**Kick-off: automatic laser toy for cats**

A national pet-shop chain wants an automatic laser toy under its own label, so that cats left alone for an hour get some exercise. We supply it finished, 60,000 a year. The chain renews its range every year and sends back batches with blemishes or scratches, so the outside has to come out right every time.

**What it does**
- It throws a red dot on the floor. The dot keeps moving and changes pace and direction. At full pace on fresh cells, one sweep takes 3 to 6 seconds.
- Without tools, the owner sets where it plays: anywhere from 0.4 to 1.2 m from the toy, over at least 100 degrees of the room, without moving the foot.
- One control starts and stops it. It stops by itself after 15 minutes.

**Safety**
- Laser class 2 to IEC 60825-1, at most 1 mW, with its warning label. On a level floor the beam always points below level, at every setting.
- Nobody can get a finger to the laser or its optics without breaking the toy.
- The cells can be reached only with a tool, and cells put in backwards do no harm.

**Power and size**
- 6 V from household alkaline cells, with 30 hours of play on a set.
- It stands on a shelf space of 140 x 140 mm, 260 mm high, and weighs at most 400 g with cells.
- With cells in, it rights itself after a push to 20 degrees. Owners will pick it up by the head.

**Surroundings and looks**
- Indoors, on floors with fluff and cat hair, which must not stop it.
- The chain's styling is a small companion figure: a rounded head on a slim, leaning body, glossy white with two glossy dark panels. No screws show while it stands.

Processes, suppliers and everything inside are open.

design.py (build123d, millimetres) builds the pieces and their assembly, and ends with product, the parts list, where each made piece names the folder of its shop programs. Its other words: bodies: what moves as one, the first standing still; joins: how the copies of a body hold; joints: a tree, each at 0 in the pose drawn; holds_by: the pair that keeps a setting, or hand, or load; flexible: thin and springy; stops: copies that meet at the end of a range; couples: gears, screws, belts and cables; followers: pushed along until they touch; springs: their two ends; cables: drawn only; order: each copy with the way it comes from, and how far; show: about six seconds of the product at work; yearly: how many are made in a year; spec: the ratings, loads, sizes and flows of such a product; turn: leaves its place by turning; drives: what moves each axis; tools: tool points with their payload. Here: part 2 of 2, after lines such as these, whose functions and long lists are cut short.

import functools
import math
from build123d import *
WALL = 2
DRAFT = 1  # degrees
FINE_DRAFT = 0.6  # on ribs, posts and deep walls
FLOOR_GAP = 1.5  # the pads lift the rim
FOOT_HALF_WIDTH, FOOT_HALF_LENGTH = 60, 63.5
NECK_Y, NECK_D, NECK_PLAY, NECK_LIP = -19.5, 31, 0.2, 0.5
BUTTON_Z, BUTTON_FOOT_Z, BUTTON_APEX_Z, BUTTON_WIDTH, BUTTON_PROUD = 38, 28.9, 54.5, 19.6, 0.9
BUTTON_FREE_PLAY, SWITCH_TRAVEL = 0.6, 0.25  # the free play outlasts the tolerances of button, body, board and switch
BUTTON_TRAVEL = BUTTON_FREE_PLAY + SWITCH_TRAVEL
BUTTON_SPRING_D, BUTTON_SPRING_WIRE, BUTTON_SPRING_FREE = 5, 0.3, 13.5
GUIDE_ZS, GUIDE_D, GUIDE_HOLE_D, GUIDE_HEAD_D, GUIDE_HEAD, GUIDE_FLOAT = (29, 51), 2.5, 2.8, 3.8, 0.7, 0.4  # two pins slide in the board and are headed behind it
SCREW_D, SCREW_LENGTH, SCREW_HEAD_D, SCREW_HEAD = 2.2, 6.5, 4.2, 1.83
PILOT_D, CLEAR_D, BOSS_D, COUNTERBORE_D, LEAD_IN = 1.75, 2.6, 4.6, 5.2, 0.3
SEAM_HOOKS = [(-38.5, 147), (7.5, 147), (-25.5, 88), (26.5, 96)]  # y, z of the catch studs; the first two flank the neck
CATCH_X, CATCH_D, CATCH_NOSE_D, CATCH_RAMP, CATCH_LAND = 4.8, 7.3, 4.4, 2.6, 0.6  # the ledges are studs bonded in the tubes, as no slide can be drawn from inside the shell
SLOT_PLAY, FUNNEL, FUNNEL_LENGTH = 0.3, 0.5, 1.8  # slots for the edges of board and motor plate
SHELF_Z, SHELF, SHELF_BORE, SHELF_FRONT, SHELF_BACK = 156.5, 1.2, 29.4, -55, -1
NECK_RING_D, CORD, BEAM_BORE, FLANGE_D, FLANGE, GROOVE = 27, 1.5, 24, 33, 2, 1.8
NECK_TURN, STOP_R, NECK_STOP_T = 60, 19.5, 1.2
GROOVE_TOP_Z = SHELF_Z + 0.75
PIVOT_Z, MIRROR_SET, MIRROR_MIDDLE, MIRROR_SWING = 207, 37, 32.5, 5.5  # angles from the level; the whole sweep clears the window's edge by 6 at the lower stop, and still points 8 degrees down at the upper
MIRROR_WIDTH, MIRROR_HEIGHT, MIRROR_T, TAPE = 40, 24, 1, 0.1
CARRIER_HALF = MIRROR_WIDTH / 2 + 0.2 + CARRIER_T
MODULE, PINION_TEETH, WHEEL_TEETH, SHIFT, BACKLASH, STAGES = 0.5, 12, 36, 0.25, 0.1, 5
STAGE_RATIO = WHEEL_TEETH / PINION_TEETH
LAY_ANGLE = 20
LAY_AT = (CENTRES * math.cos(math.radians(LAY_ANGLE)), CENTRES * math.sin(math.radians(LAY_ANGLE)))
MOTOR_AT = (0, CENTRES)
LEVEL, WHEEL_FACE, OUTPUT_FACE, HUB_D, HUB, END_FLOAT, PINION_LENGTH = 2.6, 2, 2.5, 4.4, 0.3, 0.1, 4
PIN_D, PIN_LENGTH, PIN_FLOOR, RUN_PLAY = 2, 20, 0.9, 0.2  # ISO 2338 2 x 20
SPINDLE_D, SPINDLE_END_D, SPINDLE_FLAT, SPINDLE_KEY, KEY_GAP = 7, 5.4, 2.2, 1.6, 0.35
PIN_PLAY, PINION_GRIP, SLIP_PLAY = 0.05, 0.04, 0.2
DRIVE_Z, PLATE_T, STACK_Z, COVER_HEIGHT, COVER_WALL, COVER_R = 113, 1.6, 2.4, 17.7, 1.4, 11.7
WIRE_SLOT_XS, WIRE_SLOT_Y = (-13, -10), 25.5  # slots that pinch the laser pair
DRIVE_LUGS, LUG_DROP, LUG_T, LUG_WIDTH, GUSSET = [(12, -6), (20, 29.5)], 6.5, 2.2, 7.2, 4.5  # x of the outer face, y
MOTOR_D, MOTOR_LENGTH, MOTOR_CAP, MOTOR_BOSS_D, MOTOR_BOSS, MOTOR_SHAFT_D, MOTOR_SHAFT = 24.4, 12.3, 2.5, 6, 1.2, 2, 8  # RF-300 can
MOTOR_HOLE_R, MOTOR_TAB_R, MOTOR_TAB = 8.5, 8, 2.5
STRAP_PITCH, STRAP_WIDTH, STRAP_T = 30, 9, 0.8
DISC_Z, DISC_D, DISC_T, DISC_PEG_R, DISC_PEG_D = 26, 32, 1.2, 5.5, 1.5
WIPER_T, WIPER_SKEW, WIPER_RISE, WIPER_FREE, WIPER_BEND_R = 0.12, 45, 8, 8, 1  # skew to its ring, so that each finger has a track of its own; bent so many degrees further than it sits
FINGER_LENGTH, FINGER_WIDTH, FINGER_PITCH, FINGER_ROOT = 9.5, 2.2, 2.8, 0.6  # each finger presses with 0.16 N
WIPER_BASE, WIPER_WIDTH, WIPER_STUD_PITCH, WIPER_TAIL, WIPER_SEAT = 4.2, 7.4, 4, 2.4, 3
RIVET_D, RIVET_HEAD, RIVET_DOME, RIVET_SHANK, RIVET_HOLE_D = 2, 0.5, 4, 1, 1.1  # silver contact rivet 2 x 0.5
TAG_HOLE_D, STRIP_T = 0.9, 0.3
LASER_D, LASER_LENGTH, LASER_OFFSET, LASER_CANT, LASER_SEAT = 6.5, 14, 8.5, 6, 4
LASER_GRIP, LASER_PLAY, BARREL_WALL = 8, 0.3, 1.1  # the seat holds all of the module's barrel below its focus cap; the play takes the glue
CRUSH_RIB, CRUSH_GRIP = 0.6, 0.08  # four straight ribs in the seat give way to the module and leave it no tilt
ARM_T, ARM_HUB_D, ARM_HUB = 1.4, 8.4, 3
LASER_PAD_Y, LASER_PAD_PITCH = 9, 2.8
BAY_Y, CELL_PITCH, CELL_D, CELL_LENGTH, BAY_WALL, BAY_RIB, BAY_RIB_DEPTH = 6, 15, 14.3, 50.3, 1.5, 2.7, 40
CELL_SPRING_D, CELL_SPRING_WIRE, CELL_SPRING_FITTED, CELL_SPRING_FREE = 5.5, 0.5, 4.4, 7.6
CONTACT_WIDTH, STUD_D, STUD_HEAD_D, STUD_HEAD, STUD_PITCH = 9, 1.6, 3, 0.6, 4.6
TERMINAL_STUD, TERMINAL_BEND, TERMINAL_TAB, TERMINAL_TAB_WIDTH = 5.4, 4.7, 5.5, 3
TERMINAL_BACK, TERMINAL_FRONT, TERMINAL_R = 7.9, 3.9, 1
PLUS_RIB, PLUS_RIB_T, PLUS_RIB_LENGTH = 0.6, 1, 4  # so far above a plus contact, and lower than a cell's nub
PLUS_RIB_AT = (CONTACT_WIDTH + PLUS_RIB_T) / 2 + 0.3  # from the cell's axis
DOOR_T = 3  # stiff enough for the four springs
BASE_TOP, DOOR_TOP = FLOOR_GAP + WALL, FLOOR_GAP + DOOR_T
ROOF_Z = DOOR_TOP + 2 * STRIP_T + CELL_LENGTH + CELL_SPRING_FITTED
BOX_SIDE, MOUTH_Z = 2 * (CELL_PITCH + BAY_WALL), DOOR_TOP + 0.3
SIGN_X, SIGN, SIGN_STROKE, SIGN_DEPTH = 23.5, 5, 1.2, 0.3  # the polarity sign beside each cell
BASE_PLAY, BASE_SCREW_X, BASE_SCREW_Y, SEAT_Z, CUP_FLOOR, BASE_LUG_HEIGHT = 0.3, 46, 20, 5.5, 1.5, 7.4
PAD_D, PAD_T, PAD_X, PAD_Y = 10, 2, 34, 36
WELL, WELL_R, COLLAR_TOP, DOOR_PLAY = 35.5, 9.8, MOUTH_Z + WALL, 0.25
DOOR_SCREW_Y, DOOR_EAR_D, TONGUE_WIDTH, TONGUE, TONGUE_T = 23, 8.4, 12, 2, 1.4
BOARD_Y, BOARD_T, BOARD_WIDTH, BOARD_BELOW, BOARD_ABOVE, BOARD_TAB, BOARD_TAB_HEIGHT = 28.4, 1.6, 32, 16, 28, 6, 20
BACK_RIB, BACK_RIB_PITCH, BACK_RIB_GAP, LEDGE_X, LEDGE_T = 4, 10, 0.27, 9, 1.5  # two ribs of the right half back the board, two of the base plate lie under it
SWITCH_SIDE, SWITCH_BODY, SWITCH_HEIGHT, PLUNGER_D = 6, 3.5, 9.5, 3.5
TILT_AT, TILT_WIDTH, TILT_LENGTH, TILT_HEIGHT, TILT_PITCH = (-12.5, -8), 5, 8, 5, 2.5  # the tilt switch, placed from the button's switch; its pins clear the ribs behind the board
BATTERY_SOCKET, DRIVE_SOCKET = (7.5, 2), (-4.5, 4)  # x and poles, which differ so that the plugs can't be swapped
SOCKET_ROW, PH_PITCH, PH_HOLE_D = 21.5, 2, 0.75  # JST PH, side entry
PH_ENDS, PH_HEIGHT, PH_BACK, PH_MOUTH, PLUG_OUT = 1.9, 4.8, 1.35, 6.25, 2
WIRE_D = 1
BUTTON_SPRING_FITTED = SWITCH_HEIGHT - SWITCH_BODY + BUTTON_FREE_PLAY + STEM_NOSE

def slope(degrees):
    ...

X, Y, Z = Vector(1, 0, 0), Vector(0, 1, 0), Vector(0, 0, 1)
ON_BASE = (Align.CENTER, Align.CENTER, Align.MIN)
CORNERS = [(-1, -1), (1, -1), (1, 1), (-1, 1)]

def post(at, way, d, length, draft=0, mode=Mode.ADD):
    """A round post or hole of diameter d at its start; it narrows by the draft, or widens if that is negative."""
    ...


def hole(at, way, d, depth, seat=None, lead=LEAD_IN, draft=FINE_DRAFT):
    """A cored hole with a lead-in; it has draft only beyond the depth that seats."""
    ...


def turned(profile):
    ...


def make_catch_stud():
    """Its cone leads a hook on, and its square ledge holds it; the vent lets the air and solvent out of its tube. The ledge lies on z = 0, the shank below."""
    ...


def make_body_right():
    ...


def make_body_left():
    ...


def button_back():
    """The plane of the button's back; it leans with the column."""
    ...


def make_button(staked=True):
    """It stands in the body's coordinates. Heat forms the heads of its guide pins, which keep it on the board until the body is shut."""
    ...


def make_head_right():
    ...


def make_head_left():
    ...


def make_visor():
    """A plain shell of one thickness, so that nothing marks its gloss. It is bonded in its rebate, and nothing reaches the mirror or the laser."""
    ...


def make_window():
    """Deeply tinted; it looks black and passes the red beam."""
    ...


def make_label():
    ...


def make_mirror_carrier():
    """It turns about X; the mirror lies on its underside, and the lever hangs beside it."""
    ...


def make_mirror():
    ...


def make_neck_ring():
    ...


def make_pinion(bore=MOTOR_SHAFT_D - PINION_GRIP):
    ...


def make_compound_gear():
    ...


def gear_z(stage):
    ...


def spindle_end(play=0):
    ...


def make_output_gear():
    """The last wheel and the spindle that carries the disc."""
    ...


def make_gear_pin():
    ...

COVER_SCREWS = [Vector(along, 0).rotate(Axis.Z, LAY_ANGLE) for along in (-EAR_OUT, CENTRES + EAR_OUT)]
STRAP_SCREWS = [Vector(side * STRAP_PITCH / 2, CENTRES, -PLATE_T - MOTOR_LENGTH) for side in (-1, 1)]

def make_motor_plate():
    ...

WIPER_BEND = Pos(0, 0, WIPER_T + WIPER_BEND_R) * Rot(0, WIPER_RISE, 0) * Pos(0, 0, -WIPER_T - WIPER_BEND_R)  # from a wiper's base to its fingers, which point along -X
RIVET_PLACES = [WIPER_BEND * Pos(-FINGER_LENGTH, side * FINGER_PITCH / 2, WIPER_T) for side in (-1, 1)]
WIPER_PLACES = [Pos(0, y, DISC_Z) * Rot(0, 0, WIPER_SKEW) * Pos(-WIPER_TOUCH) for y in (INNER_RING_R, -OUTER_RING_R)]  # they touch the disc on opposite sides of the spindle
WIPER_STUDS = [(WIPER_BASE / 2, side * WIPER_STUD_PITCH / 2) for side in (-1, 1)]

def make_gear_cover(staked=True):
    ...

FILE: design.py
def make_motor():
    with BuildPart() as motor:
        post((0, 0, 0), -Z, MOTOR_D, MOTOR_LENGTH - MOTOR_CAP)
        fillet(motor.faces().sort_by(Axis.Z)[-1].edges(), 0.9)
        post((0, 0, 0), -Z, MOTOR_D - 1, MOTOR_LENGTH)
        post((0, 0, MOTOR_BOSS), -Z, MOTOR_BOSS_D, MOTOR_BOSS + MOTOR_LENGTH + MOTOR_TAB / 2)
        post((0, 0, MOTOR_BOSS), -Z, MOTOR_SHAFT_D + 0.04, 3.4, mode=Mode.SUBTRACT)
        for side in (-1, 1):
            post(X * side * MOTOR_HOLE_R, -Z, 2, 3, mode=Mode.SUBTRACT)
            with Locations((side * MOTOR_TAB_R, 0, -MOTOR_LENGTH - MOTOR_TAB)):
                Box(0.4, 2.4, MOTOR_TAB, align=ON_BASE)
    return motor.part


def make_motor_shaft():
    with BuildPart() as shaft:
        post((0, 0, MOTOR_SHAFT), -Z, MOTOR_SHAFT_D, MOTOR_SHAFT + 2.1)
        chamfer(shaft.edges().group_by(Axis.Z)[-1], 0.2)
    return shaft.part


def make_motor_strap():
    with BuildPart() as strap:
        with BuildSketch():
            SlotCenterToCenter(STRAP_PITCH, STRAP_WIDTH)
            Circle(MOTOR_BOSS_D / 2 + 0.15, mode=Mode.SUBTRACT)
            with GridLocations(STRAP_PITCH, 0, 2, 1):
                Circle(CLEAR_D / 2, mode=Mode.SUBTRACT)
        extrude(amount=STRAP_T)
    return strap.part


# ---------------------------------------------------------------- laser disc
def wiper_blank(allowance=0):
    """The flat outline; the bend begins at x = 0 and takes up the allowance."""
    tip, eye = -FINGER_LENGTH - allowance, WIPER_BASE + WIPER_TAIL
    with BuildSketch() as blank:
        with Locations((WIPER_BASE / 2, 0)):
            Rectangle(WIPER_BASE - 1, WIPER_WIDTH)
        with Locations((1, 0)):
            Rectangle(1 + allowance + FINGER_ROOT + 1, FINGER_PITCH + FINGER_WIDTH, align=(Align.MAX, Align.CENTER))
        for side in (-1, 1):
            SlotCenterPoint((tip / 2, side * FINGER_PITCH / 2), (tip, side * FINGER_PITCH / 2), FINGER_WIDTH)
        SlotCenterPoint((WIPER_BASE, 0), (eye, 0), FINGER_WIDTH)
        fillet([v for v in blank.vertices() if 0.1 < v.X < WIPER_BASE], 2 * WIPER_T)
        SlotCenterPoint((-allowance - FINGER_ROOT - 1, 0), (-allowance - FINGER_ROOT, 0), FINGER_PITCH - FINGER_WIDTH, mode=Mode.SUBTRACT)
        for spots, d in ((WIPER_STUDS, STUD_D + SLIP_PLAY), ([(tip, side * FINGER_PITCH / 2) for side in (-1, 1)], RIVET_HOLE_D), ([(eye, 0)], TAG_HOLE_D)):
            with Locations(*spots):
                Circle(d / 2, mode=Mode.SUBTRACT)
    return blank.face()


def make_wiper():
    """Two light fingers on a staked base, with a solder eye behind."""
    flat = Solid.extrude(wiper_blank(), Z * WIPER_T)
    with BuildPart() as wiper:
        add(flat.split(Plane.YZ, Keep.TOP))
        with BuildSketch(Plane.YZ) as root:
            Rectangle(FINGER_PITCH + FINGER_WIDTH, WIPER_T, align=(Align.CENTER, Align.MIN))
        revolve(root.sketch, Axis((0, 0, WIPER_T + WIPER_BEND_R), Y), WIPER_RISE)
        add(flat.split(Plane.YZ, Keep.BOTTOM).moved(WIPER_BEND))
    return wiper.part


def make_contact_rivet():
    """As set: the domed silver face stands on z = 0, and the shank is headed over under the finger."""
    with BuildPart() as rivet:
        post((0, 0, 0), Z, RIVET_D, RIVET_HEAD)
        with Locations((0, 0, RIVET_HEAD - RIVET_DOME)):
            Sphere(RIVET_DOME, mode=Mode.INTERSECT)
        post((0, 0, 0), -Z, RIVET_HOLE_D, WIPER_T)
        post((0, 0, -WIPER_T), -Z, 1.5 * RIVET_SHANK, 0.4 * RIVET_SHANK)
    return rivet.part


def make_coil(outer, wire, length):
    with BuildPart() as coil:
        with BuildSketch():
            Circle(outer / 2)
            Circle(outer / 2 - wire, mode=Mode.SUBTRACT)
        extrude(amount=length)
    return coil.part


def make_button_spring():
    return make_coil(BUTTON_SPRING_D, BUTTON_SPRING_WIRE, BUTTON_SPRING_FITTED)


def make_laser_disc():
    """A round circuit board with two slip rings of hard gold on its underside; they run in contact grease."""
    with BuildPart() as disc:
        with BuildSketch():
            Circle(DISC_D / 2)
            Circle((SPINDLE_END_D + SLIP_PLAY) / 2, mode=Mode.SUBTRACT)
            with Locations((-DISC_PEG_R, 0)):
                Circle((DISC_PEG_D + SLIP_PLAY) / 2, mode=Mode.SUBTRACT)
        extrude(amount=DISC_T)
    return disc.part


LASER_PLACE = Pos(LASER_OFFSET, 0, LASER_SEAT) * Rot(0, -LASER_CANT, 0)  # on the arm


def laser_bore():
    """The seat's core, which leaves the crush ribs and a lead-in above them, and a way for the leads below."""
    with BuildPart() as ribs:
        with BuildSketch():
            with PolarLocations((LASER_D - CRUSH_GRIP) / 2, 4, 45):
                Rectangle(BARREL_WALL, CRUSH_RIB, align=(Align.MIN, Align.CENTER))
        extrude(amount=LASER_GRIP + LEAD_IN)
    with BuildPart() as bore:
        post((0, 0, 0), Z, LASER_D + LASER_PLAY, LASER_GRIP + LEAD_IN, -FINE_DRAFT)
        add(ribs.part, mode=Mode.SUBTRACT)
        post((0, 0, LASER_GRIP - 0.1), Z, LASER_D - 2 * CRUSH_GRIP, LEAD_IN + 0.1, -50)
        post((0, 0, 0), -Z, LASER_D - 1.7, 1.5 * LASER_SEAT, -DRAFT)
    return bore.part.moved(LASER_PLACE)


def lead_notch():
    """The way out for the laser's leads."""
    with BuildPart() as notch:
        with BuildSketch(Plane.XZ):
            with Locations((LASER_OFFSET + 0.2, 0)):
                Trapezoid(3.2, 2.2, 90 - LASER_CANT - DRAFT, align=(Align.CENTER, Align.MIN))
        extrude(amount=-LASER_D)
    return notch.part


def make_laser_arm():
    """It leaves its mould along the laser's axis, so its outer walls lean by more than the cant; the shallow key seat is stripped off its core."""
    with BuildPart() as arm:
        mouth = Plane(LASER_PLACE).offset(LASER_GRIP + LEAD_IN)
        post(mouth.origin, -mouth.z_dir, LASER_D + LASER_PLAY + 2 * BARREL_WALL, LASER_GRIP + 2 * LASER_SEAT, -DRAFT)
        split(bisect_by=Plane.XY)
        with BuildSketch():
            SlotCenterPoint((0, 0), (DISC_PEG_R - 0.5, 0), 5)
        extrude(amount=ARM_T, taper=LASER_CANT + DRAFT)
        post((0, 0, 0), Z, ARM_HUB_D, ARM_HUB, LASER_CANT + DRAFT)
        post((-DISC_PEG_R, 0, 0), -Z, DISC_PEG_D, DISC_T - 0.1, LASER_CANT + DRAFT)  # drives the disc
        extrude(spindle_end(SLIP_PLAY / 2), SPINDLE_KEY, Z, mode=Mode.SUBTRACT)
        post((0, 0, ARM_HUB), -Z, CLEAR_D, ARM_HUB, -LASER_CANT - DRAFT, Mode.SUBTRACT)
        add(laser_bore(), mode=Mode.SUBTRACT)
        add(lead_notch(), mode=Mode.SUBTRACT)
    return arm.part


def make_laser_module():
    r = LASER_D / 2
    with BuildPart() as module:
        turned([(0, 0), (r - 0.2, 0), (r, 0.2), (r, 8), (r - 0.4, 8), (r - 0.4, 9), (r, 9), (r, LASER_LENGTH - 0.3), (r - 0.3, LASER_LENGTH), (1.5, LASER_LENGTH), (1.5, LASER_LENGTH - 1), (0, LASER_LENGTH - 1)])
    return module.part


# ---------------------------------------------------------------- battery bay
CELLS = [(x * CELL_PITCH / 2, y * CELL_PITCH / 2, x != y) for x, y in CORNERS]  # x, y, plus pole up


def studs(spots, way, staked, grip=STRIP_T):
    """Studs that hold the contacts; heat forms their heads."""
    for at in spots:
        post(at, way, STUD_D, grip + (0 if staked else STUD_HEAD * (STUD_HEAD_D / STUD_D) ** 2))
        if staked:
            post(Vector(at) + way * grip, way, STUD_HEAD_D, STUD_HEAD)


def plus_ribs(spots, z):
    """Two low ribs beside each plus contact, from z up. A flat minus end rests on them; only a plus nub reaches between."""
    for x, y, turn in spots:
        for side in (-1, 1):
            with Locations(Pos(x, y, z) * Rot(0, 0, turn) * Pos(side * PLUS_RIB_AT, 0, 0)):
                Box(PLUS_RIB_T, PLUS_RIB_LENGTH, STRIP_T + PLUS_RIB, align=ON_BASE)


def bay_room():
    depth = ROOF_Z - MOUTH_Z
    grow = depth * slope(DRAFT)
    with BuildPart() as room:
        with BuildSketch(Plane.XY.offset(MOUTH_Z)):
            RectangleRounded(2 * (CELL_PITCH + grow), 2 * (CELL_PITCH + grow), CELL_PITCH / 2 + grow)
        extrude(amount=depth, taper=DRAFT)
    return room.part


def battery_bay(staked):
    """The tower for the cells, which rises from the base plate's collar. Its origin lies on the floor under the middle of the bay."""
    top, half = ROOF_Z + BAY_WALL, CELL_PITCH / 2
    grow = (top - MOUTH_Z) * slope(DRAFT)
    with BuildPart() as bay:
        with BuildSketch(Plane.XY.offset(MOUTH_Z)):
            RectangleRounded(BOX_SIDE + 2 * grow, BOX_SIDE + 2 * grow, half + BAY_WALL + grow)
        extrude(amount=top - MOUTH_Z, taper=DRAFT)
        with BuildSketch(Plane.XY.offset(BASE_TOP)):
            RectangleRounded(WELL + 2 * BAY_WALL + 0.2, WELL + 2 * BAY_WALL + 0.2, WELL_R + BAY_WALL + 0.1)
        extrude(amount=COLLAR_TOP - BASE_TOP, taper=DRAFT)
        with BuildSketch(Plane.XY.offset(BASE_TOP)):
            with Locations(*[(side * LEDGE_X, CELL_PITCH) for side in (-1, 1)]):
                Rectangle(LEDGE_T, BOARD_Y + 2 * BOARD_T - BAY_Y - CELL_PITCH, align=(Align.CENTER, Align.MIN))
        extrude(amount=BUTTON_Z - BOARD_BELOW - SLOT_PLAY / 2 - BASE_TOP, taper=FINE_DRAFT)  # the board stands on these while it is plugged
        add(bay_room(), mode=Mode.SUBTRACT)
        with BuildSketch(Plane.XY.offset(ROOF_Z)):
            with PolarLocations(CELL_PITCH - BAY_RIB, 4):
                Rectangle(BAY_RIB + BAY_WALL - 0.1, 1.85, align=(Align.MIN, Align.CENTER))
            with PolarLocations(0, 2, 45, 180):
                Rectangle(6.1, 1.85)
        extrude(amount=-BAY_RIB_DEPTH, taper=FINE_DRAFT)  # four ribs and a cross keep the cells apart
        with Locations(*[(x, half + TERMINAL_BEND, ROOF_Z) for x in (-half, half)]):
            Box(TERMINAL_TAB_WIDTH + 0.3, 2 * WIRE_D, BAY_WALL, align=ON_BASE, mode=Mode.SUBTRACT)  # for a tab and its wire
        studs([(x, half - TERMINAL_STUD, ROOF_Z) for x in (-half, half)] + [(0, -half + k * STUD_PITCH / 2, ROOF_Z) for k in (-1, 1)], -Z, staked)
        plus_ribs([(half, -half, 90), (-half, half, 0)], ROOF_Z - STRIP_T - PLUS_RIB)
    return bay.part


def make_bridge_contact():
    with BuildPart() as bridge:
        with BuildSketch():
            SlotCenterToCenter(CELL_PITCH, CONTACT_WIDTH)
            with GridLocations(0, STUD_PITCH, 1, 2):
                Circle((STUD_D + SLIP_PLAY) / 2, mode=Mode.SUBTRACT)
        extrude(amount=STRIP_T)
    return bridge.part


def make_terminal():
    """The cell bears under its origin; the solder tab points up through the roof."""
    r, t = STRIP_T, STRIP_T
    with BuildPart() as terminal:
        with BuildSketch():
            with Locations((-TERMINAL_BACK, 0)):
                RectangleRounded(TERMINAL_BACK + TERMINAL_FRONT, CONTACT_WIDTH, TERMINAL_R, align=(Align.MIN, Align.CENTER))
            with Locations((-TERMINAL_STUD, 0)):
                Circle((STUD_D + SLIP_PLAY) / 2, mode=Mode.SUBTRACT)
        extrude(amount=t)
        with BuildSketch(Plane.XZ) as tab:
            Polygon((0, 0), (TERMINAL_BEND + r + t, 0), (TERMINAL_BEND + r + t, TERMINAL_TAB), (TERMINAL_BEND + r, TERMINAL_TAB), (TERMINAL_BEND + r, t), (0, t), align=None)
            fillet(tab.vertices().sort_by_distance((TERMINAL_BEND + r, t))[0], r)
            fillet(tab.vertices().sort_by_distance((TERMINAL_BEND + r + t, 0))[0], r + t)
        extrude(amount=TERMINAL_TAB_WIDTH / 2, both=True)
        fillet(terminal.edges().filter_by(Axis.X).group_by(Axis.Z)[-1], TERMINAL_R)
        fillet([e for e in terminal.edges().filter_by(Axis.Z) if abs(e.center().X - TERMINAL_FRONT) + abs(abs(e.center().Y) - TERMINAL_TAB_WIDTH / 2) < 0.01], t)
        post((TERMINAL_BEND, 0, TERMINAL_TAB - TERMINAL_TAB_WIDTH / 2), X, TAG_HOLE_D, 1, mode=Mode.SUBTRACT)
    return terminal.part


def make_cell_spring():
    return make_coil(CELL_SPRING_D, CELL_SPRING_WIRE, CELL_SPRING_FITTED)


def make_cell():
    r = CELL_D / 2
    with BuildPart() as cell:
        turned([(0, 0), (r - 0.4, 0), (r, 0.5), (r, CELL_LENGTH - 1.7), (r - 0.4, CELL_LENGTH - 1.2), (2.55, CELL_LENGTH - 1.2), (2.55, CELL_LENGTH), (0, CELL_LENGTH)])
    return cell.part


def door_outline(play):
    with BuildSketch() as outline:
        RectangleRounded(WELL - 2 * play, WELL - 2 * play, WELL_R - play)
        SlotCenterPoint((0, DOOR_SCREW_Y / 2), (0, DOOR_SCREW_Y), DOOR_EAR_D + 2 * (DOOR_PLAY - play))
    return outline.face()


def screw_cup(at):
    """Sinks a screw's head above the underside."""
    post((*at, FLOOR_GAP), Z, COUNTERBORE_D, SEAT_Z - CUP_FLOOR - FLOOR_GAP, DRAFT, Mode.SUBTRACT)
    post((*at, FLOOR_GAP), Z, CLEAR_D, SEAT_Z - FLOOR_GAP, mode=Mode.SUBTRACT)


def make_battery_door(staked=True):
    with BuildPart() as door:
        extrude(door_outline(DOOR_PLAY).moved(Pos(0, 0, FLOOR_GAP)), DOOR_T, Z)
        post((0, DOOR_SCREW_Y, DOOR_TOP), Z, DOOR_EAR_D - 0.2, SEAT_Z - DOOR_TOP, DRAFT)
        screw_cup((0, DOOR_SCREW_Y))
        with Locations((0, -WELL / 2, DOOR_TOP - TONGUE_T)):
            Box(TONGUE_WIDTH, 2 * TONGUE, TONGUE_T, align=ON_BASE)
        chamfer(door.edges().filter_by(Axis.X).group_by(Axis.Y)[0].sort_by(Axis.Z)[0], LEAD_IN)
        studs([(x * CELL_PITCH / 2 + k * STUD_PITCH / 2, 0, DOOR_TOP) for x in (-1, 1) for k in (-1, 1)], Z, staked)
        plus_ribs([(side * CELL_PITCH / 2, side * CELL_PITCH / 2, 0) for side in (-1, 1)], DOOR_TOP)
    return door.part


def tongue_pocket():
    """It comes down beside the bay's wall and leaves a ledge for the door's tongue."""
    with BuildPart() as pocket:
        with BuildSketch(Plane.XY.offset(COLLAR_TOP + 1)):
            with Locations((0, BAY_Y - WELL / 2 + 0.2)):
                Rectangle(TONGUE_WIDTH + 0.8, TONGUE + 0.8, align=(Align.CENTER, Align.MAX))
        extrude(amount=DOOR_TOP - TONGUE_T - COLLAR_TOP - 1, taper=DRAFT)
    return pocket.part


def make_base_plate(staked=True):
    """The bay is part of it, so that the cell springs strain only bay and door."""
    inset, ear = WALL + BASE_PLAY, (0, BAY_Y + DOOR_SCREW_Y)
    with BuildPart() as base:
        with BuildSketch(Plane.XY.offset(FLOOR_GAP)):
            Ellipse(FOOT_HALF_WIDTH - inset, FOOT_HALF_LENGTH - inset)
        extrude(amount=WALL)
        chamfer(base.edges().group_by(Axis.Z)[-1], LEAD_IN)
        add(battery_bay(staked).moved(Pos(0, BAY_Y, 0)))
        post((*ear, BASE_TOP), Z, DOOR_EAR_D + 2 * (DOOR_PLAY + BAY_WALL), SEAT_Z + CUP_FLOOR - BASE_TOP, DRAFT)
        post((*ear, SEAT_Z), Z, BOSS_D + 0.2, SCREW_LENGTH + 0.7, DRAFT)
        with BuildSketch(Plane.XY.offset(BASE_TOP)):
            with Locations((0, BAY_Y)):
                for turn, reach in ((0, 50), (180, 50), (45, 42), (135, 42), (225, 50), (315, 50), (270, 52)):
                    with PolarLocations(WELL / 2 + 0.5, 1, turn):
                        Rectangle(reach - WELL / 2, 0.65 * WALL, align=(Align.MIN, Align.CENTER))
                add(door_outline(-BAY_WALL / 2), mode=Mode.SUBTRACT)
        extrude(amount=2.5)
        extrude(door_outline(0).moved(Pos(0, BAY_Y, FLOOR_GAP)), MOUTH_Z - FLOOR_GAP, Z, taper=FINE_DRAFT, mode=Mode.SUBTRACT)
        post((*ear, MOUTH_Z), Z, DOOR_EAR_D + 0.3, SEAT_Z - MOUTH_Z, DRAFT, Mode.SUBTRACT)
        hole((*ear, SEAT_Z), Z, PILOT_D, SCREW_LENGTH - 0.5)
        add(tongue_pocket(), mode=Mode.SUBTRACT)
        for x, y in CORNERS:
            post((x * BASE_SCREW_X, y * BASE_SCREW_Y, BASE_TOP), Z, DOOR_EAR_D + 1, SEAT_Z - BASE_TOP, 20)  # the left half's lugs ride up these
            screw_cup((x * BASE_SCREW_X, y * BASE_SCREW_Y))
            post((x * PAD_X, y * PAD_Y, FLOOR_GAP), Z, PAD_D + 0.5, PAD_T - FLOOR_GAP, mode=Mode.SUBTRACT)
        with BuildSketch(Plane.XY.offset(FLOOR_GAP)):
            for x, y, plus_up in CELLS:
                with Locations((math.copysign(SIGN_X, x), BAY_Y + y)):
                    with PolarLocations(0, 1 if plus_up else 2, angular_range=180):
                        Rectangle(SIGN, SIGN_STROKE)
        extrude(amount=SIGN_DEPTH, mode=Mode.SUBTRACT)
    return base.part


def make_pad():
    with BuildPart() as pad:
        turned([(0, -PAD_T), (0.42 * PAD_D, -PAD_T), (PAD_D / 2, 0), (0, 0)])
    return pad.part


def make_screw():
    r, head = SCREW_D / 2, SCREW_HEAD_D / 2
    with BuildPart() as screw:
        turned([(0, -SCREW_LENGTH), (0.2, -SCREW_LENGTH), (r, 0.8 * SCREW_D - SCREW_LENGTH), (r, 0), (head, 0), (head, 1.06), (1.4, SCREW_HEAD), (0, SCREW_HEAD)])
        with BuildSketch(Plane.XY.offset(SCREW_HEAD)):
            with PolarLocations(0, 2, angular_range=180):
                Rectangle(2, 0.45)
        extrude(amount=-0.9, mode=Mode.SUBTRACT)
    return screw.part


# ---------------------------------------------------------------- control board
def pole_xs(x, poles):
    """From pole 1 on."""
    return [x + ((poles - 1) / 2 - k) * PH_PITCH for k in range(poles)]


def board_outline():
    with BuildSketch() as outline:
        with Locations((0, -BOARD_BELOW)):
            Rectangle(BOARD_WIDTH, BOARD_BELOW + BOARD_ABOVE, align=(Align.CENTER, Align.MIN))
        Rectangle(BOARD_WIDTH + 2 * BOARD_TAB, BOARD_TAB_HEIGHT)
        fillet([v for v in outline.vertices() if abs(v.X) > BOARD_WIDTH / 2 + 1 or abs(v.Y) > BOARD_TAB_HEIGHT / 2 + 1], 1)
        with Locations(*[(x * (BOARD_WIDTH / 2 + 0.6), y * BOARD_TAB_HEIGHT / 2) for x, y in CORNERS]):
            SlotOverall(2.4, 1.2, rotation=90, mode=Mode.SUBTRACT)  # the router's relief, which leaves the shoulders whole
    return outline.face()


def make_control_board():
    """Its origin lies under the switch."""
    with BuildPart() as board:
        extrude(board_outline(), BOARD_T, Z)
        with Locations(*[(x, SOCKET_ROW, BOARD_T) for x in pole_xs(*BATTERY_SOCKET) + pole_xs(*DRIVE_SOCKET)]):
            Hole(PH_HOLE_D / 2)
        with Locations(*[(0, z - BUTTON_Z, BOARD_T) for z in GUIDE_ZS]):
            Hole(GUIDE_HOLE_D / 2)
        with Locations(*[(TILT_AT[0] + side * TILT_PITCH / 2, TILT_AT[1], BOARD_T) for side in (-1, 1)]):
            Hole(PH_HOLE_D / 2)
    return board.part


def make_switch_body():
    with BuildPart() as body:
        Box(SWITCH_SIDE, SWITCH_SIDE, SWITCH_BODY, align=ON_BASE)
        with GridLocations(7.4, 4.5, 2, 2):
            Box(1.6, 0.7, 0.3, align=ON_BASE)
        post((0, 0, SWITCH_BODY), -Z, PLUNGER_D + 0.2, 0.8 + SWITCH_TRAVEL, mode=Mode.SUBTRACT)
    return body.part


def make_switch_plunger():
    with BuildPart() as plunger:
        post((0, 0, SWITCH_BODY - 0.8), Z, PLUNGER_D, SWITCH_HEIGHT - SWITCH_BODY + 0.8)
        chamfer(plunger.edges().group_by(Axis.Z)[-1], 0.15)
    return plunger.part


def make_tilt_switch():
    """It lies on the board with its axis upright. The origin lies between its pins on the board's top."""
    with BuildPart() as tilt:
        Box(TILT_WIDTH, TILT_LENGTH, TILT_HEIGHT, align=ON_BASE)
        for side in (-1, 1):
            post((side * TILT_PITCH / 2, 0, 0), -Z, 0.6, 3.4)
    return tilt.part


def plug_nose(poles, mode, grip=0):
    with Locations((0, PH_MOUTH - 2.4, PH_HEIGHT / 2)):
        Box(poles * PH_PITCH + PH_ENDS - 1.1 + grip, 4.8, PH_HEIGHT - 1.4, mode=mode)
    with Locations((0, PH_MOUTH - 2.4, PH_HEIGHT - 0.4)):
        Box(1, 4.8, 0.8, mode=mode)  # key


def make_socket(poles=BATTERY_SOCKET[1]):
    """The origin lies between its pins on the board's top; the mouth faces +Y."""
    with BuildPart() as socket:
        with Locations((0, -PH_BACK, 0)):
            Box(poles * PH_PITCH + PH_ENDS, PH_BACK + PH_MOUTH, PH_HEIGHT, align=(Align.CENTER, Align.MIN, Align.MIN))
        plug_nose(poles, Mode.SUBTRACT)
        for x in pole_xs(0, poles):
            post((x, 0, 0), -Z, 0.6, 3.4)
    return socket.part


def make_plug(poles=BATTERY_SOCKET[1]):
    with BuildPart() as plug:
        plug_nose(poles, Mode.ADD, 0.04)
        with Locations((0, PH_MOUTH + PLUG_OUT / 2, PH_HEIGHT / 2)):
            Box(poles * PH_PITCH + PH_ENDS - 0.1, PLUG_OUT, PH_HEIGHT - 0.6)
    return plug.part


def make_drive_socket():
    return make_socket(DRIVE_SOCKET[1])


def make_drive_plug():
    return make_plug(DRIVE_SOCKET[1])


# ---------------------------------------------------------------- where things stand
DRIVE = Pos(0, NECK_Y, DRIVE_Z)
MOTOR = DRIVE * Pos(*MOTOR_AT, -PLATE_T)
SPINDLE = DRIVE * Rot(0, 0, 180)  # with the laser on the open side, the head goes on over it
ARM = SPINDLE * Pos(0, 0, DISC_Z + DISC_T)
PIVOT = Pos(0, NECK_Y, PIVOT_Z) * Rot(MIRROR_SET, 0, 0)
BAY = Pos(0, BAY_Y, 0)
BOARD = Plane((0, BOARD_Y, BUTTON_Z), x_dir=-X, z_dir=Y).location
SWITCH = BOARD * Pos(0, 0, BOARD_T)
DOWN, INWARD = Rot(180, 0, 0), Rot(0, -90, 0)  # a screw's head points so
GEAR_SHAFTS = [(0, 0), LAY_AT, (0, 0), LAY_AT]
CELL_FLOOR, CELL_ROOF = DOOR_TOP + STRIP_T, ROOF_Z - STRIP_T

if __name__ == "__main__":
    screw, gear, pin, pad, cell = make_screw(), make_compound_gear(), make_gear_pin(), make_pad(), make_cell()
    bridge, terminal, cell_spring = make_bridge_contact(), make_terminal(), make_cell_spring()
    wiper, rivet, catch = make_wiper(), make_contact_rivet(), make_catch_stud()
    assembly = Compound(children=[
        Location() * make_body_right(),  # Right body half-1
        Location() * make_body_left(),  # Left body half-1
        *[Pos(CATCH_X, y, z) * INWARD * catch for y, z in SEAM_HOOKS],  # Catch stud
        Location() * make_button(),  # Button-1
        SWITCH * Pos(0, 0, SWITCH_BODY) * make_button_spring(),  # Button spring-1
        Location() * make_base_plate(),  # Base plate-1
        *[Pos(x * PAD_X, y * PAD_Y, PAD_T) * pad for x, y in CORNERS],  # Foot pad
        *[Pos(x * BASE_SCREW_X, y * BASE_SCREW_Y, SEAT_Z - CUP_FLOOR) * DOWN * screw for x, y in CORNERS],  # Base screw
        Location() * make_head_right(),  # Right head half-1
        Location() * make_head_left(),  # Left head half-1
        Location() * make_window(),  # Window-1
        Location() * make_visor(),  # Visor-1
        Location() * make_label(),  # Warning label-1
        Pos(0, NECK_Y, GROOVE_TOP_Z - GROOVE / 2) * make_neck_ring(),  # Neck ring-1
        PIVOT * make_mirror_carrier(),  # Mirror carrier-1
        PIVOT * Pos(0, 0, -MIRROR_T - TAPE) * make_mirror(),  # Mirror-1
        PIVOT * Pos(CARRIER_HALF + CELL_SPRING_FITTED, 0, 0) * INWARD * make_cell_spring(),  # Mirror spring-1
        DRIVE * make_motor_plate(),  # Motor plate-1
        MOTOR * Rot(0, 0, 90) * make_motor(),  # Motor-1
        MOTOR * make_motor_shaft(),  # Motor shaft-1
        MOTOR * Pos(0, 0, -MOTOR_LENGTH - STRAP_T) * make_motor_strap(),  # Motor strap-1
        *[DRIVE * Pos(at - Z * STRAP_T) * DOWN * screw for at in STRAP_SCREWS],  # Strap screw
        DRIVE * Pos(*MOTOR_AT, gear_z(0) - 0.6) * make_pinion(),  # Pinion-1
        *[DRIVE * Pos(*at, PIN_FLOOR - PLATE_T) * pin for at in GEAR_SHAFTS[:2]],  # Gear pin
        *[DRIVE * Pos(*at, gear_z(k)) * Rot(0, 0, LAY_ANGLE) * gear for k, at in enumerate(GEAR_SHAFTS)],  # Compound gear
        SPINDLE * Pos(0, 0, gear_z(STAGES - 1)) * make_output_gear(),  # Output gear-1
        DRIVE * make_gear_cover(),  # Gear cover-1
        *[DRIVE * Pos(at - Z * PLATE_T) * DOWN * screw for at in COVER_SCREWS],  # Cover screw
        *[DRIVE * Pos(x - LUG_T, y, -LUG_DROP) * INWARD * screw for x, y in DRIVE_LUGS],  # Drive screw
        *[DRIVE * place * wiper for place in WIPER_PLACES],  # Wiper
        *[DRIVE * place * finger * rivet for place in WIPER_PLACES for finger in RIVET_PLACES],  # Contact rivet
        SPINDLE * Pos(0, 0, DISC_Z) * make_laser_disc(),  # Laser disc-1
        ARM * make_laser_arm(),  # Laser arm-1
        ARM * Pos(0, 0, ARM_HUB) * screw,  # Arm screw-1
        ARM * LASER_PLACE * make_laser_module(),  # Laser module-1
        BAY * make_battery_door(),  # Battery door-1
        BAY * Pos(0, DOOR_SCREW_Y, SEAT_Z - CUP_FLOOR) * DOWN * screw,  # Door screw-1
        *[BAY * Pos(x, 0, DOOR_TOP) * Rot(0, 0, 90) * bridge for x, _, _ in CELLS[:2]],  # Bridge contact
        BAY * Pos(0, -CELL_PITCH / 2, CELL_ROOF) * bridge,  # Bridge contact-3
        *[BAY * Pos(x, y, CELL_ROOF) * Rot(0, 0, 90) * terminal for x, y, _ in CELLS[2:]],  # Battery terminal
        *[BAY * Pos(x, y, CELL_FLOOR if up else CELL_ROOF - CELL_SPRING_FITTED) * cell_spring for x, y, up in CELLS],  # Cell spring
        *[BAY * (Pos(x, y, CELL_ROOF - CELL_LENGTH) if up else Pos(x, y, CELL_FLOOR + CELL_LENGTH) * DOWN) * cell for x, y, up in CELLS],  # AA cell
        BOARD * make_control_board(),  # Control board-1
        SWITCH * make_switch_body(),  # Switch body-1
        SWITCH * make_switch_plunger(),  # Switch plunger-1
        SWITCH * Pos(*TILT_AT, 0) * make_tilt_switch(),  # Tilt switch-1
        SWITCH * Pos(BATTERY_SOCKET[0], SOCKET_ROW, 0) * make_socket(),  # Socket-1
        SWITCH * Pos(BATTERY_SOCKET[0], SOCKET_ROW, 0) * make_plug(),  # Plug-1
        SWITCH * Pos(DRIVE_SOCKET[0], SOCKET_ROW, 0) * make_drive_socket(),  # Drive socket-1
        SWITCH * Pos(DRIVE_SOCKET[0], SOCKET_ROW, 0) * make_drive_plug(),  # Drive plug-1
    ])


def spot(place, x=0, y=0, z=0):
    return [round(v, 2) for v in (place * Pos(x, y, z)).position]


def copies(piece, count):
    return [f"{piece}-{k + 1}" for k in range(count)]


def put(names, way, travel):
    return {"put": names if isinstance(names, list) else [names], "from": list(way), "travel": travel}


def lead(socket, pole, *points):
    """A wire from one pole of a plug; the odd ones are red, for plus."""
    start = spot(SWITCH, pole_xs(*socket)[pole - 1], SOCKET_ROW + PH_MOUTH + PLUG_OUT, PH_HEIGHT / 2)
    return {"d": WIRE_D, "finish": "red plastic" if pole % 2 else "black plastic", "through": [["frame", start, [0, 0, 1]], *(["frame", at, way] for at, way in points)]}


def wiper_eye(k):
    return spot(DRIVE * WIPER_PLACES[k], WIPER_BASE + WIPER_TAIL, 0, -WIRE_D / 2)


def made(folder, material, finish, **more):
    return {"folder": folder, "material": material, "finish": finish, **more}


WHITE, BLACK, NATURAL = "#f4f3f1 plastic", "#0d0d0f plastic", "#e8e4d8 plastic"
SCREW = {"bought": "TAPPING 2.2x6.5"}
CAN_MOTOR, TACT_SWITCH = "small brushed DC motor 300, 6 V, 5000 rpm", "tactile switch 6 x 6 x 9.5, surface mount, 2.6 N"
RATIO, GEARING_EFFICIENCY = STAGE_RATIO ** STAGES, 0.9 ** STAGES
VOLTS, MOTOR_RPM, MOTOR_OHMS, IDLE_AMPS, RUN_AMPS = 6, 5000, 19, 0.02, 0.025
MOTOR_RATED, MOTOR_STALL = 0.0006, 0.0032  # N m
LIMIT_OHMS = 36
LIMITED_STALL = MOTOR_STALL * (VOLTS / (MOTOR_OHMS + LIMIT_OHMS) - IDLE_AMPS) / (VOLTS / MOTOR_OHMS - IDLE_AMPS)
RUN_RPM = MOTOR_RPM * (VOLTS - RUN_AMPS * (MOTOR_OHMS + LIMIT_OHMS)) / (VOLTS - IDLE_AMPS * MOTOR_OHMS)
TAB_ROOT = (CELL_PITCH / 2 + TERMINAL_BEND + STRIP_T - WIRE_D / 2, ROOF_Z)  # a wire is soldered along each terminal's tab, and threaded through the roof with it
SPRUNG = list(zip(copies("Cell spring", 4), ["Bridge contact-3", "Bridge contact-2", "Battery terminal-1", "Bridge contact-1"]))
FINGERED = [("Wiper-1", copies("Contact rivet", 4)[:2]), ("Wiper-2", copies("Contact rivet", 4)[2:])]

product = {
    "name": "Automatic laser toy for cats",
    "yearly": 60000,
    "pieces": {
        "Right body half": made("body_right", "ABS", WHITE),
        "Left body half": made("body_left", "ABS", WHITE),
        "Catch stud": made("catch_stud", "ABS", NATURAL),
        "Button": made("button", "ABS", WHITE, set=True),
        "Button spring": made("button_spring", "stainless steel 304", "steel"),

        "Base plate": made("base_plate", "ABS", WHITE, set=True),
        "Right head half": made("head_right", "ABS", WHITE),
        "Left head half": made("head_left", "ABS", WHITE),
        "Window": made("window", "PC", "#140d0f plastic"),  # not opaque: its deep tint passes the red beam
        "Visor": made("visor", "ABS", BLACK),
        "Mirror carrier": made("mirror_carrier", "ABS", WHITE),
        "Mirror spring": made("cell_spring", "spring steel", "nickel"),  # the same spring as at the cells
        "Motor plate": made("motor_plate", "ABS", NATURAL),
        "Gear cover": made("gear_cover", "ABS", NATURAL, set=True),
        "Pinion": made("pinion", "acetal (POM)", "white plastic"),
        "Compound gear": made("compound_gear", "acetal (POM)", "white plastic"),
        "Output gear": made("output_gear", "acetal (POM)", "white plastic"),
        "Motor strap": made("motor_strap", "galvanised steel DX51D", "zinc steel"),
        "Wiper": made("wiper", "phosphor bronze", "bronze"),
        "Laser disc": made("laser_disc", "FR4", "green plastic"),
        "Laser arm": made("laser_arm", "ABS", BLACK),
        "Battery door": made("battery_door", "ABS", WHITE, set=True),
        "Bridge contact": made("bridge_contact", "steel DC01", "nickel"),
        "Battery terminal": made("battery_terminal", "steel DC01", "nickel"),
        "Cell spring": made("cell_spring", "spring steel", "nickel"),
        "Control board": made("control_board", "FR4", "green plastic"),
        "Motor": {"bought": CAN_MOTOR, "material": "steel", "finish": "zinc steel", "grams": 21.6},
        "Motor shaft": {"bought": CAN_MOTOR, "material": "steel", "finish": "steel", "grams": 0.24},
        "Laser module": {"bought": "laser diode module 650 nm, 1 mW class 2, 3.3 V 20 mA, 6.5 x 14", "material": "brass", "finish": "brass", "grams": 2.5},
        "Mirror": {"bought": "front-surface glass mirror 40 x 24 x 1", "material": "glass", "finish": "chrome", "grams": 2.4},
        "Warning label": {"bought": "self-adhesive laser warning label, IEC 60825-1, 22 round", "material": "PVC", "finish": "#f2d000 plastic", "grams": 0.05, "flexible": True},
        "Switch body": {"bought": TACT_SWITCH, "material": "pa6", "finish": "black plastic", "grams": 0.25},
        "Switch plunger": {"bought": TACT_SWITCH, "material": "pom", "finish": "grey plastic", "grams": 0.09},
        "Tilt switch": {"bought": "ball tilt switch for an upright board, closed when upright, open from 45 degrees any way, 5 x 8 x 5", "material": "pa6", "finish": "black plastic", "grams": 0.4},
        "Socket": {"bought": "JST S2B-PH-K socket, 2 poles, 2 A", "material": "pa6", "finish": NATURAL, "grams": 0.15},
        "Plug": {"bought": "JST PHR-2 keyed plug, 2 poles, 2 A", "material": "pa6", "finish": NATURAL, "grams": 0.12},
        "Drive socket": {"bought": "JST S4B-PH-K socket, 4 poles, 2 A", "material": "pa6", "finish": NATURAL, "grams": 0.27},
        "Drive plug": {"bought": "JST PHR-4 keyed plug, 4 poles, 2 A", "material": "pa6", "finish": NATURAL, "grams": 0.22},
        "Neck ring": {"bought": "ORING 27x1.5"},  # soft NBR, 50 Shore A, greased
        "Contact rivet": {"bought": "bimetal contact, AgNi10 on copper, head 2 x 0.5, headed over", "material": "copper", "finish": "silver", "grams": 0.02},
        "Gear pin": {"bought": "ISO2338 2x20"},
        "AA cell": {"bought": "CELL AA", "grams": 23},  # alkaline, LR6
        "Foot pad": {"bought": "FOOT 10x2"},
        **{f"{name} screw": SCREW for name in ("Base", "Strap", "Cover", "Drive", "Arm", "Door")},
    },
    "bodies": {
        "frame": ["Right body half-1"],
        "disc": ["Output gear-1", "Laser disc-1", "Laser arm-1", "Arm screw-1", "Laser module-1"],
        **{f"gear {k}": [f"Compound gear-{k}"] for k in range(1, STAGES)},
        "rotor": ["Motor shaft-1", "Pinion-1"],
        "head": ["Right head half-1", "Left head half-1", "Window-1", "Visor-1", "Warning label-1", "Neck ring-1", "Mirror spring-1"],
        "mirror": ["Mirror carrier-1", "Mirror-1"],
        "button": ["Button-1"],
        "plunger": ["Switch plunger-1"],
    },
    "joins": [
        *[[half, name, how] for name in copies("Catch stud", 4) for half, how in (("Right body half-1", "glue"), ("Left body half-1", "snap"))],  # these and the base screws hold the halves
        ["Left body half-1", "Right body half-1", "press"],  # the pegs in their tubes line the seam up
        ["Left head half-1", "Right head half-1", "glue"],
        *[[panel, f"{side} head half-1", "glue"] for side in ("Right", "Left") for panel in ("Window-1", "Visor-1", "Warning label-1")],
        ["Mirror-1", "Mirror carrier-1", "glue"],  # double-sided tape
        ["Pinion-1", "Motor shaft-1", "press"],  # the bore is reamed after moulding, to the fit that the motor's maker asks
        ["Laser module-1", "Laser arm-1", "glue"],
        *[["Gear cover-1", name, "stake"] for name in copies("Wiper", 2)],
        *[[rivet, name, "stake"] for name, rivets in FINGERED for rivet in rivets],
        *[[name, "Base plate-1", "glue"] for name in copies("Foot pad", 4)],
        *[["Battery door-1", name, "stake"] for name in copies("Bridge contact", 2)],
        *[["Base plate-1", name, "stake"] for name in ["Bridge contact-3", *copies("Battery terminal", 2)]],
        *[[spring, contact, "solder"] for spring, contact in SPRUNG],
        *[[name, "Control board-1", "solder"] for name in ["Switch body-1", "Tilt switch-1", "Socket-1", "Drive socket-1"]],
        *[[plug, socket, "press"] for plug, socket in (("Plug-1", "Socket-1"), ("Drive plug-1", "Drive socket-1"))],  # the connector's own friction lock
    ],
    "joints": [
        {"name": "laser disc", "type": "hinge", "on": "frame", "moves": "disc", "at": spot(DRIVE, z=COVER_HEIGHT), "axis": [0, 0, 1]},
        *[{"name": f"gear {k + 1}", "type": "hinge", "on": "frame", "moves": f"gear {k + 1}", "at": spot(DRIVE, *at, gear_z(k) + LEVEL), "axis": [0, 0, 1]} for k, at in enumerate(GEAR_SHAFTS)],
        {"name": "rotor", "type": "hinge", "on": "frame", "moves": "rotor", "at": spot(MOTOR), "axis": [0, 0, 1]},
        {"name": "neck", "type": "hinge", "on": "frame", "moves": "head", "at": [0, NECK_Y, SHELF_Z], "axis": [0, 0, 1], "range": [-NECK_TURN, NECK_TURN], "holds_by": ["Neck ring-1", "Right body half-1"]},
        {"name": "mirror tilt", "type": "hinge", "on": "head", "moves": "mirror", "at": spot(PIVOT), "axis": [1, 0, 0],
         "range": [MIRROR_MIDDLE - MIRROR_SET + k * MIRROR_SWING for k in (-1, 1)], "holds_by": ["Mirror carrier-1", "Left head half-1"]},
        {"name": "button", "type": "slide", "on": "frame", "moves": "button", "at": [0, button_back().origin.Y, BUTTON_Z], "axis": [0, -1, 0], "range": [0, BUTTON_TRAVEL]},
        {"name": "switch", "type": "slide", "on": "frame", "moves": "plunger", "at": spot(SWITCH, z=SWITCH_BODY), "axis": [0, -1, 0], "range": [0, SWITCH_TRAVEL]},
    ],
    "stops": [
        {"joint": "neck", "at": NECK_TURN, "between": ["Right head half-1", "Right body half-1"]},
        {"joint": "neck", "at": -NECK_TURN, "between": ["Left head half-1", "Left body half-1"]},
        *[{"joint": "mirror tilt", "at": MIRROR_MIDDLE - MIRROR_SET + k * MIRROR_SWING, "between": ["Mirror carrier-1", "Right head half-1"]} for k in (-1, 1)],
        {"joint": "button", "at": 0, "between": ["Button-1", "Right body half-1"]},
        {"joint": "switch", "at": SWITCH_TRAVEL, "between": ["Switch plunger-1", "Switch body-1"]},
    ],
    "couples": [
        {"follows": "gear 4", "drive": "laser disc", "ratio": -STAGE_RATIO, "between": ["Compound gear-4", "Output gear-1"]},
        *[{"follows": f"gear {k}", "drive": f"gear {k + 1}", "ratio": -STAGE_RATIO, "between": [f"Compound gear-{k}", f"Compound gear-{k + 1}"]} for k in (3, 2, 1)],
        {"follows": "rotor", "drive": "gear 1", "ratio": -STAGE_RATIO, "between": ["Pinion-1", "Compound gear-1"]},
    ],
    "followers": [{"joint": "switch", "between": ["Switch plunger-1", "Button-1"], "toward": -1}],
    "springs": [{"copy": "Button spring-1", "from": ["frame", spot(SWITCH, z=SWITCH_BODY)], "to": ["button", spot(SWITCH, z=SWITCH_BODY + BUTTON_SPRING_FITTED)]},
                {"copy": "Mirror spring-1", "from": ["head", spot(PIVOT, CARRIER_HALF + CELL_SPRING_FITTED)], "to": ["mirror", spot(PIVOT, CARRIER_HALF)]}],
    "drives": [{"joint": "laser disc", "by": ["Motor-1", "Motor shaft-1"], "rated": round(MOTOR_RATED * RATIO * GEARING_EFFICIENCY, 3),
                "peak": round(LIMITED_STALL * RATIO * GEARING_EFFICIENCY, 3), "speed": round(RUN_RPM * 6 / RATIO)}],
    "tools": [{"on": "Laser module-1", "at": spot(ARM * LASER_PLACE, z=LASER_LENGTH), "payload_kg": 0}],
    # Supply: four AA cells in series, 6 V, reach the 2-pole plug (J1) by the battery pair; a P-FET against reversed cells and a 0.125 A polyfuse against shorts follow.
    # 6 V rail: the H-bridge Q3 to Q8 drives the motor through R7, poles 3 and 4 of the drive plug (J2) and the motor pair; 25 mA running, 0.11 A stalled.
    # 3.3 V rail, from the regulator U1, 30 mA: the controller U2 and the laser, 20 mA, which Q2 switches through poles 1 and 2 of the drive plug and the laser pair,
    #   then each wiper and its two contact rivets, the disc's two rings and the module's own leads.
    # The tilt switch lies in the lead from U2 to Q2's gate, and a resistor holds Q2 off while it is open, so a fall cuts the laser whatever the program does.
    # The button's switch wakes U2 and steps through light, motion and off; a timer stops both after 15 minutes. There is no encoder or brake.
    # These steps and the timer are U2's program, which is loaded through its UPDI pad and is no part of this design
    "cables": [
        *[lead(BATTERY_SOCKET, pole, (spot(BAY, x, 19, 76), [way, -1, 0]), (spot(BAY, side * CELL_PITCH / 2, *TAB_ROOT), [0, 0.15, -1])) for pole, side, x, way in ((1, -1, -8, 0), (2, 1, 1, 1))],
        *[lead(DRIVE_SOCKET, pole, ([6 - side, 20, 84], [-0.2, -1, 0.4]), (spot(MOTOR, 0, side * MOTOR_TAB_R, -MOTOR_LENGTH - MOTOR_TAB), [0, 0, 1])) for pole, side in ((3, 1), (4, -1))],
        *[lead(DRIVE_SOCKET, k + 1, ([slot + 4, 18, 92], [-0.5, -0.6, 1]), (spot(DRIVE, slot, WIRE_SLOT_Y, -PLATE_T / 2), [0, 0, 1]), *[(spot(DRIVE, *at), way) for at, way in route], (wiper_eye(k), [-0.5, -1, 0.1]))
          for k, (slot, route) in enumerate(zip(WIRE_SLOT_XS, ([((-2, 26, 19), [1, 0, 0.6]), ((9, 25.5, 23), [1, -0.2, 0.1])], [((3, 26.5, 10), [1, 0, 0.5]), ((20, 18, 20), [0.1, -1, 0.3])])))],
        *[{"d": 0.6, "finish": finish, "through": [["disc", spot(ARM * LASER_PLACE, pole * 0.7), [0, -0.2, -1]], ["disc", spot(ARM, LASER_OFFSET + pole * 0.7, 4, 1.1), [0, -1, -0.1]],
                                                  ["disc", spot(ARM, LASER_OFFSET + pole * LASER_PAD_PITCH / 2, LASER_PAD_Y, 0.3), [0, -1, -0.1]]]} for pole, finish in ((-1, "red plastic"), (1, "black plastic"))],
    ],
    "order": [
        *[{"group": f"wiper {k + 1}", "steps": [{"put": [name]}, put(rivets, Plane(place * WIPER_BEND).z_dir, 5)]} for k, (place, (name, rivets)) in enumerate(zip(WIPER_PLACES, FINGERED))],
        {"group": "drive", "steps": [
            {"put": ["Motor plate-1"]},
            put(copies("Gear pin", 2), Z, 25),
            put(["Motor-1", "Motor shaft-1"], -Z, 25),
            put("Motor strap-1", -Z, 10),
            put(copies("Strap screw", 2), -Z, 12),
            put("Pinion-1", Z, 20),
            *[put(name, Z, 25) for name in [*copies("Compound gear", 4), "Output gear-1"]],
            put("Gear cover-1", Z, 40),
            put(copies("Cover screw", 2), -Z, 25),
            *[put(f"@wiper {k}", Z, 10) for k in (1, 2)],  # their wires are soldered first; the free fingers stand below the spindle's end, so the disc finds its pilot before it meets them
            *[put(name, Z, 15) for name in ("Laser disc-1", "Laser arm-1", "Arm screw-1")],
            # Aiming: the lit module is turned in its seat until its dot runs on the circle of the cant on a target overhead, within half a degree, and is glued so.
            put("Laser module-1", Z.rotate(Axis.Y, LASER_CANT), 15),
        ]},
        # The springs are soldered to their contacts before these meet any plastic.
        *[{"group": f"pole {k + 1}", "steps": [{"put": [contact]}, put(spring, Z if up else -Z, 10)]} for k, ((spring, contact), (_, _, up)) in enumerate(zip(SPRUNG, CELLS))],
        {"group": "base", "steps": [
            {"put": ["Base plate-1"]},
            *[put(name, -Z, 65) for name in ("@pole 1", "@pole 3", "Battery terminal-2")],
        ]},
        {"group": "door", "steps": [
            {"put": ["Battery door-1"]},
            *[put(name, Z, 10) for name in ("@pole 2", "@pole 4")],
        ]},
        {"group": "board", "steps": [
            {"put": ["Control board-1"]},
            put(["Switch body-1", "Switch plunger-1"], Y, 15),
            put(["Tilt switch-1", "Socket-1", "Drive socket-1"], Y, 15),
            put("Button spring-1", Y, 15),
            put("Button-1", Y, 20),
        ]},
        {"group": "mirror", "steps": [
            {"put": ["Mirror carrier-1"]},
            put("Mirror-1", -Z.rotate(Axis.X, MIRROR_SET), 10),
        ]},
        {"group": "head", "steps": [
            {"put": ["Left head half-1"]},
            put("@mirror", X, 40),
            put("Mirror spring-1", X, 15),
            put("Right head half-1", X, 40),
            put("Window-1", Y, 45),
            put("Visor-1", -Y, 50),
            put("Neck ring-1", -Z, 12),
        ]},
        {"put": ["Right body half-1"]},
        put(copies("Catch stud", 4), -X, 15),
        put("@drive", -X, 45),
        put(copies("Drive screw", 2), -X, 50),
        put("@base", -Z, 70),
        put(["Base screw-2", "Base screw-3"], -Z, 15),
        put("@board", -X, 40),
        put(["Plug-1", "Drive plug-1"], Z, 8),
        {"put": ["@head"], "path": [[-11.5, 0, 0], [0, 0, 30]]},
        put("Left body half-1", -X, 70),
        put(["Base screw-1", "Base screw-4"], -Z, 15),  # all four heads are then sealed over with hard glue
        put(copies("Foot pad", 4), -Z, 10),
        put(copies("AA cell", 4), -Z, 65),
        {"put": ["@door"], "turn": {"at": spot(BAY, 0, -WELL / 2, DOOR_TOP - TONGUE_T), "axis": [1, 0, 0], "angle": -8}, "path": [[0, 2.5, -0.35], [0, 0, -15]]},
        put("Door screw-1", -Z, 15),
        put("Warning label-1", Z, 10),
    ],
    "show": [
        {"move": {"neck": 45, "mirror tilt": -9}, "seconds": 1},  # aimed by hand: the head is turned, the thumb pin slid
        {"move": {"neck": -30, "mirror tilt": 0}, "seconds": 1},
        *[{"move": {"button": at}, "seconds": 0.2, **more} for more in ({"light": True}, {}) for at in (BUTTON_TRAVEL, 0)],  # one press for light, one for motion
        {"move": {"laser disc": 200}, "seconds": 2, "steady": True},
        {"move": {"laser disc": 100}, "seconds": 1, "steady": True},
        {"move": {"laser disc": 160}, "seconds": 0.6, "steady": True},
    ],
    "spec": {"grams": 305, "size": [120, 127, 229], "volts": VOLTS, "run_hours": 30},
}
